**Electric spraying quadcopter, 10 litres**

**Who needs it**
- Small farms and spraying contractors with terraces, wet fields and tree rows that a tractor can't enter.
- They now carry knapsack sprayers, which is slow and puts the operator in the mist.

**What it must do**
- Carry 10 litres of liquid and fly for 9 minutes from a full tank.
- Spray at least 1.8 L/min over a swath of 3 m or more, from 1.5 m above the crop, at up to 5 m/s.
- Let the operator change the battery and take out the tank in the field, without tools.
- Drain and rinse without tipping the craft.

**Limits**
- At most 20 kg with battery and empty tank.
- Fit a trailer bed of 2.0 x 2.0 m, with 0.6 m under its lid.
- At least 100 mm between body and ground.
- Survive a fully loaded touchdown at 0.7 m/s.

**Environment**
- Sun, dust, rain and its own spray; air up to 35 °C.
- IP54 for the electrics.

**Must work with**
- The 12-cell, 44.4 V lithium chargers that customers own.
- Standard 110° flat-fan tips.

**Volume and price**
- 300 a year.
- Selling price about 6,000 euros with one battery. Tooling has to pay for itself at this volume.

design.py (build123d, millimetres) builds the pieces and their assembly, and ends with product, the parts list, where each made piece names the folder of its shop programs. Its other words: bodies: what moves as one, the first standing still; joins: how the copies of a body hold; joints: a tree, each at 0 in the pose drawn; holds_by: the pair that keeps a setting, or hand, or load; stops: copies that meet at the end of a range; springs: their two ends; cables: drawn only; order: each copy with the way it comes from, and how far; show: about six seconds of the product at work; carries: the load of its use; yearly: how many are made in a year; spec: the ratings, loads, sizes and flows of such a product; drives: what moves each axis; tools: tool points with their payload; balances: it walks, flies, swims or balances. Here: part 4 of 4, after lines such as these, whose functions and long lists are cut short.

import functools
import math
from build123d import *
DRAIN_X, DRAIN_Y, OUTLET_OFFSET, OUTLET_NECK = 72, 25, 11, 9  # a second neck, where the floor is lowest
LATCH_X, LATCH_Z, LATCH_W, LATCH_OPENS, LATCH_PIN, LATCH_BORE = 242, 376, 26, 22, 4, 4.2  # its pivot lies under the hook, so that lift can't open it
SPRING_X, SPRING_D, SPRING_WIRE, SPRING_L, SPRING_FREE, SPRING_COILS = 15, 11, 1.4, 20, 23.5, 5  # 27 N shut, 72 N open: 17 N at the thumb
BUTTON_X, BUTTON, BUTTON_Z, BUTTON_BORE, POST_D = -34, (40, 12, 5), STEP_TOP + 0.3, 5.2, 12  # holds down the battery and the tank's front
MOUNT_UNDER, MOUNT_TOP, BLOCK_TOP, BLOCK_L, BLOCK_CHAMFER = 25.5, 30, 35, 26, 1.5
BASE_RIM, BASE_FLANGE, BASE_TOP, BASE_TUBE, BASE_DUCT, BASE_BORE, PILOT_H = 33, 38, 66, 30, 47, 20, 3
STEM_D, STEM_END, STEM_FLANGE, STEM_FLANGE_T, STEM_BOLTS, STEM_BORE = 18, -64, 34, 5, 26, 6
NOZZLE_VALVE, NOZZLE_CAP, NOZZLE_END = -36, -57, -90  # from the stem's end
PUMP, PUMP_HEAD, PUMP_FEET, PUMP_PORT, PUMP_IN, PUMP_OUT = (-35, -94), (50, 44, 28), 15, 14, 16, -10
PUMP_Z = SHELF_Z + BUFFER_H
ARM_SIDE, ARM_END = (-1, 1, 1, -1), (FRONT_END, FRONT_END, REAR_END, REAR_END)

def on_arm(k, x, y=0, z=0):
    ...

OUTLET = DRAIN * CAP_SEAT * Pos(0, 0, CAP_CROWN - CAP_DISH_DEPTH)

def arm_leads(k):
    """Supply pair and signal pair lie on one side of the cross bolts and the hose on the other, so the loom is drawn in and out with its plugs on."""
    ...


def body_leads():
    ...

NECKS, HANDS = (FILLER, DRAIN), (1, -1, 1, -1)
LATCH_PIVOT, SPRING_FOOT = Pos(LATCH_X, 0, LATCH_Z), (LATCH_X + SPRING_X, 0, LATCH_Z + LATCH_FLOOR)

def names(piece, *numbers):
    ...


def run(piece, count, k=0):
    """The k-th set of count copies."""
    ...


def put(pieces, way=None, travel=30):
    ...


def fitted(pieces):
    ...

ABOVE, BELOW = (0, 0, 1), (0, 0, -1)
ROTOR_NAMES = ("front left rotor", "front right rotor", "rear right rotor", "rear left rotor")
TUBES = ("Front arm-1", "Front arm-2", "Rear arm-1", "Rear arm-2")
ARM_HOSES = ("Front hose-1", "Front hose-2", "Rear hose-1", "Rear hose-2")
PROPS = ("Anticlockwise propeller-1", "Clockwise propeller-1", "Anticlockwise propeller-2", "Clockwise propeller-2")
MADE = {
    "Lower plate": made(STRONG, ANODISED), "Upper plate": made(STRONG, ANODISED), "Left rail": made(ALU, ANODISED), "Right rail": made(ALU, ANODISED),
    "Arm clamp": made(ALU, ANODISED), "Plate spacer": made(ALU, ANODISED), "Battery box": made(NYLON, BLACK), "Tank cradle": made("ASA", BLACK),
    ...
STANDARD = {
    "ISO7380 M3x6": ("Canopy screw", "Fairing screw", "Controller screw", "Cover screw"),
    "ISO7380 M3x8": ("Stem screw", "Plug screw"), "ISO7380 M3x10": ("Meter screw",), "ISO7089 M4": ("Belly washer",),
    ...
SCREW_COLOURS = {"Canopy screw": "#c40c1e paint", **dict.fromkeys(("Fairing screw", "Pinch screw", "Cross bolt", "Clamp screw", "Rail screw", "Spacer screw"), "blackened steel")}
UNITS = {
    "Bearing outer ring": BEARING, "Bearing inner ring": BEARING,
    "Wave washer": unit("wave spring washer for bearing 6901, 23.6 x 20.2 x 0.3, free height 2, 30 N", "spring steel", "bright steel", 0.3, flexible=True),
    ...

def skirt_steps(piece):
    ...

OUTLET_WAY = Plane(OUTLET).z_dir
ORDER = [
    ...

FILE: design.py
    put(["@pump"], BELOW, 90), put(run("Bracket screw", 2), (0, -1, 0), 60), put(run("Bracket nut", 2), (0, 1, 0), 8), fitted(["Pressure hose-1"]), fitted(names("Hose clamp", 10, 12)),
    {"group": "drain", "steps": [put(["Drain cap-1"]), put(["Outlet seal-1"], OUTLET_WAY), put(["Outlet elbow-1"], OUTLET_WAY)]},
    {"group": "tank", "steps": [put(["Tank-1"]), put(["Filler neck-1"], ABOVE), put(["Filler neck-2"], OUTLET_WAY),
                                put(["Outlet strainer-1"], OUTLET_WAY, 65), put(["Cap gasket-2"], OUTLET_WAY), put(["@drain"], OUTLET_WAY),
                                put(["Filler strainer-1"], ABOVE, 65), put(["Cap gasket-1"], ABOVE), put(["Filler cap-1"], ABOVE), put(["Vent valve-1"], ABOVE)]},
    put(["@tank"], ABOVE, 340),
    {"put": ["Tank latch-1"], "turn": {"at": [LATCH_X, 0, LATCH_Z], "axis": [0, 1, 0], "angle": LATCH_OPENS}, "path": [[0, 0, 4], [25, 0, 25], [0, 0, 60]]}, put(["Latch pin-1"], (0, -1, 0), 40),
    put(["Tail fairing-1"], (1, 0, 0), 200), *skirt_steps("Fairing screw"), put(["Canopy-1"], ABOVE, 150), *skirt_steps("Canopy screw"),
    # From here on it is as in the field, where tank and battery go in and out with the covers on
    put(["Hose coupling-1"], (0, 1, 0), 20), fitted(["Suction hose-1"]), fitted(run("Suction clamp", 2)),
    put(["Battery-1"], ABOVE, 280), put(["Turn button-1"], ABOVE, 60), put(["Button spring-1"], ABOVE, 60), put(["Button screw-1"], ABOVE, 60),
    put(list(PROPS), ABOVE), put(run("Hub plate", 4), ABOVE), put(run("Propeller screw", 16), ABOVE), put(run("Propeller cap", 4), ABOVE), put(run("Cap screw", 4), ABOVE)]


def arm_joins(k):
    n = k + 1
    pairs = [("Stator", "Motor base", "glue"), ("Magnet ring", "Motor bell", "glue"), ("Propeller seat", "Motor bell", "press"), ("Motor shaft", "Propeller seat", "press"),
             ("Motor fan", "Motor bell", "glue"), ("Key pin", "Propeller seat", "press"), ("Phase plug", "Motor controller", "press"),
             ("Shaft screw", "Motor shaft", "glue"), ("Cap screw", "Motor shaft", "glue")]  # threadlocker, as on every screw in tapped metal that passes no ASA; only these two are listed
    return ([[f"{a}-{n}", f"{b}-{n}", how] for a, b, how in pairs]
            + [[inner, f"Motor shaft-{n}", "press"] for inner in run("Bearing inner ring", 2, k)]
            + [[outer, f"Motor base-{n}", how] for outer, how in zip(run("Bearing outer ring", 2, k), ("press", "glue"))]  # the compound cures under the wave washer's preload
            + [[bush, f"Motor base-{n}", "press"] for bush in run("Lead sleeve", 3, k)] + [[guard, TUBES[k], "press"] for guard in run("Edge guard", 2, k)]
            + [[clamp, TUBES[k], "clamp"] for clamp in run("Arm clamp", 4, k) + [f"Mount cap-{n}"]]
            + [[f"Arm collar-{n}", TUBES[k], "press"], [ARM_HOSES[k], f"Hose elbow-{n}", "press"], [ARM_HOSES[k], f"Tee-{1 if ARM_SIDE[k] < 0 else 2}", "press"],
               [f"Arm socket-{n}", "Power board-1", "solder"], [f"Arm plug-{n}", f"Arm socket-{n}", "press"],
               [f"Left elbow half-{n}", f"Right elbow half-{n}", "weld"], [f"Foot pad-{n}", f"Skid tube-{k // 2 + 1}", "glue"]])


HOSE_RUNS = {"Suction hose-1": ("Hose coupling-1", "Pump-1"), "Pressure hose-1": ("Pump-1", "Flow meter-1"), "Meter hose-1": ("Flow meter-1", "Tee-3"),
             "Left feed hose-1": ("Tee-3", "Tee-1"), "Right feed hose-1": ("Tee-3", "Tee-2")}
CLAMPED = ("Front hose-1", "Rear hose-2", "Left feed hose-1", "Front hose-2", "Rear hose-1", "Right feed hose-1",  # at the side tees
           "Left feed hose-1", "Right feed hose-1", "Meter hose-1", "Pressure hose-1", "Meter hose-1", "Pressure hose-1")  # at main tee, meter and pump
JOINS = ([join for k in range(4) for join in arm_joins(k)] + [[name, end, "press"] for name, ends in HOSE_RUNS.items() for end in ends]
         + [[clamp, name, "crimp"] for clamp, name in zip(run("Hose clamp", 12) + run("Suction clamp", 2), CLAMPED + ("Suction hose-1",) * 2)] + [["Vent valve-1", "Filler cap-1", "snap"]]
         + [[grommet, "Lower plate-1", "snap"] for grommet in run("Hose grommet", 3) + ["Lead grommet-1"]] + [[plug, "Upper plate-1", "snap"] for plug in names("Hose grommet", 4, 5) + ["Breather-1"]]
         + [[plug, "Flight controller-1", "press"] for plug in run("Signal plug", 11)] + [[clip, "Right rail-1", "glue"] for clip in run("Cable clip", 3)]
         + [[f"{wall} seal-1", "Electronics tub-1", "glue"] for wall in ("Rear", "Left", "Right")] + [[neck, "Tank-1", "weld"] for neck in run("Filler neck", 2)]
         + [["Outlet seal-1", "Drain cap-1", "snap"], ["Outlet elbow-1", "Outlet seal-1", "snap"], ["Hose coupling-1", "Outlet elbow-1", "press"], ["Latch pin-1", "Latch bracket-1", "press"],
            ["Tank seat-1", "Lower plate-1", "glue"], ["Tub gasket-1", "Upper plate-1", "glue"], ["Damping pad-2", "Battery box-1", "glue"], ["Compass-1", "Lower plate-1", "glue"],
            ["Pump socket-1", "Power board-1", "solder"], ["Pump plug-1", "Pump socket-1", "press"],
            ["Battery plug-1", "Battery-1", "press"], ["Damping pad-1", "Power board-1", "glue"], ["Flight controller-1", "Damping pad-1", "glue"],
            ["Satellite receiver-1", "Upper plate-1", "glue"], ["Radio receiver-1", "Upper plate-1", "glue"], ["Status lamp-1", "Lower plate-1", "glue"]])

product = {
    "name": "Agricultural spraying quadcopter, 10 litres",
    "yearly": 300,
    "pieces": {**{name: {"folder": name.lower().replace(" ", "_"), **piece} for name, piece in MADE.items()},
               **{name: {"bought": size, "material": "stainless steel", "finish": SCREW_COLOURS.get(name, "stainless steel")} for size, group in STANDARD.items() for name in group}, **UNITS},
    "bodies": {"frame": ["Lower plate-1"],
               **{name: [f"{piece}-{k + 1}" for piece in ("Motor bell", "Motor fan", "Magnet ring", "Motor shaft", "Bearing spacer", "Shaft washer", "Shaft screw", "Propeller seat", "Key pin", "Hub plate", "Propeller cap", "Cap screw")]
                  + [PROPS[k]] + run("Propeller screw", 4, k) + run("Bearing inner ring", 2, k) for k, name in enumerate(ROTOR_NAMES)},
               "pump rotor": ["Pump rotor-1"], "tank latch": ["Tank latch-1"], "turn button": ["Turn button-1"]},
    "joins": JOINS,
    # Each axis points so that a positive turn gives lift: diagonal rotors turn alike.
    "joints": [{"name": name, "type": "hinge", "on": "frame", "moves": name, "at": list(on_arm(k, 0, 0, BASE_TOP)), "axis": [0, 0, HANDS[k]]} for k, name in enumerate(ROTOR_NAMES)]
    + [{"name": "pump", "type": "hinge", "on": "frame", "moves": "pump rotor", "at": [*PUMP, PUMP_Z + PUMP_HEAD[2]], "axis": [0, 0, 1]},
       {"name": "tank latch", "type": "hinge", "on": "frame", "moves": "tank latch", "at": [LATCH_X, 0, LATCH_Z], "axis": [0, 1, 0], "range": [0, LATCH_OPENS]},
       {"name": "turn button", "type": "hinge", "on": "frame", "moves": "turn button", "at": [BUTTON_X, 0, BUTTON_Z], "axis": [0, 0, 1], "holds_by": ["Button spring-1", "Turn button-1"]}],
    "stops": [{"joint": "tank latch", "at": angle, "between": ["Tank latch-1", "Latch bracket-1"]} for angle in (0, LATCH_OPENS)],
    "springs": [{"copy": "Latch spring-1", "from": ["frame", list(SPRING_FOOT)], "to": ["tank latch", list(Vector(SPRING_FOOT) + (0, 0, SPRING_L))]}],
    "drives": [{"joint": name, "by": [f"Stator-{k + 1}", f"Magnet ring-{k + 1}"], "rated": 2.8, "peak": 4.3, "speed": 23400, "brake": False} for k, name in enumerate(ROTOR_NAMES)]
    + [{"joint": "pump", "by": ["Pump-1", "Pump rotor-1"], "rated": 0.1, "peak": 0.2, "speed": 24000, "brake": False}],
    "tools": [{"on": "Tank-1", "at": [105, 0, 350], "payload_kg": 10}],
    "balances": True,  # it flies
    # Rails: 44.4 V (50.4 full) from the battery, 80 A in hover and 180 A at the peak, by the 200 A blade plug and two 16 mm2 leads to the power board;
    #        5 V, 3 A from the board's regulator to the flight controller, with the divided pack voltage in the same cable.
    # Each rotor: XT60 socket, two 4 mm2 leads (45 A peak) through the arm to its 80 A controller, three phase leads with a plug to the winding; a signal pair from the flight controller.
    # Pump: fused XT30 socket, two leads (1.5 A) to its own controller; a signal pair. Flow meter, satellite receiver, compass, radio and lamp: one cable each, with 5 V, from the flight controller.
    # No brakes or encoders. The drives stop on disarming by radio, on a lost signal, or by the battery's switch.
    # The flight controller arms only with a fence loaded, and holds the craft inside it.
    # Packed with each craft and not modelled: the drain hose, 1 m of 12 x 8 with a second coupling insert, and the charging lead.
    "cables": [cable for k in range(4) for cable in arm_leads(k)] + body_leads(),
    "order": ORDER,
    "show": [{"move": {name: 360 for name in ROTOR_NAMES}, "seconds": 2},
             {"move": {**{name: 2160 for name in ROTOR_NAMES}, "pump": 2160}, "seconds": 4, "steady": True}],
    "carries": [{"on": ["Tank-1"], "newtons": 100}],
    "spec": {"grams": 16000,
             "volts": 44.4, "watts": 3500, "run_hours": 0.15,
             "ip": 54,  # board, its sockets and flight controller lie in the sealed tub; the battery's balance socket has a rubber cap; the other electric parts are potted or varnished
             "loads": [{"on": f"Motor mount-{k + 1}", "newtons": 120, "way": [0, 0, 1], "at": list(on_arm(k, 0, 0, MOUNT_TOP))} for k in range(4)],
             "flows": [{"of": "water", "bar": 3, "in": list((OUTLET * Pos(0, 0, 3 - OUTLET_NECK)).position), "out": list(on_arm(k, 0, 0, STEM_END + NOZZLE_CAP - 8)), "bore": 3} for k in range(4)]},
}
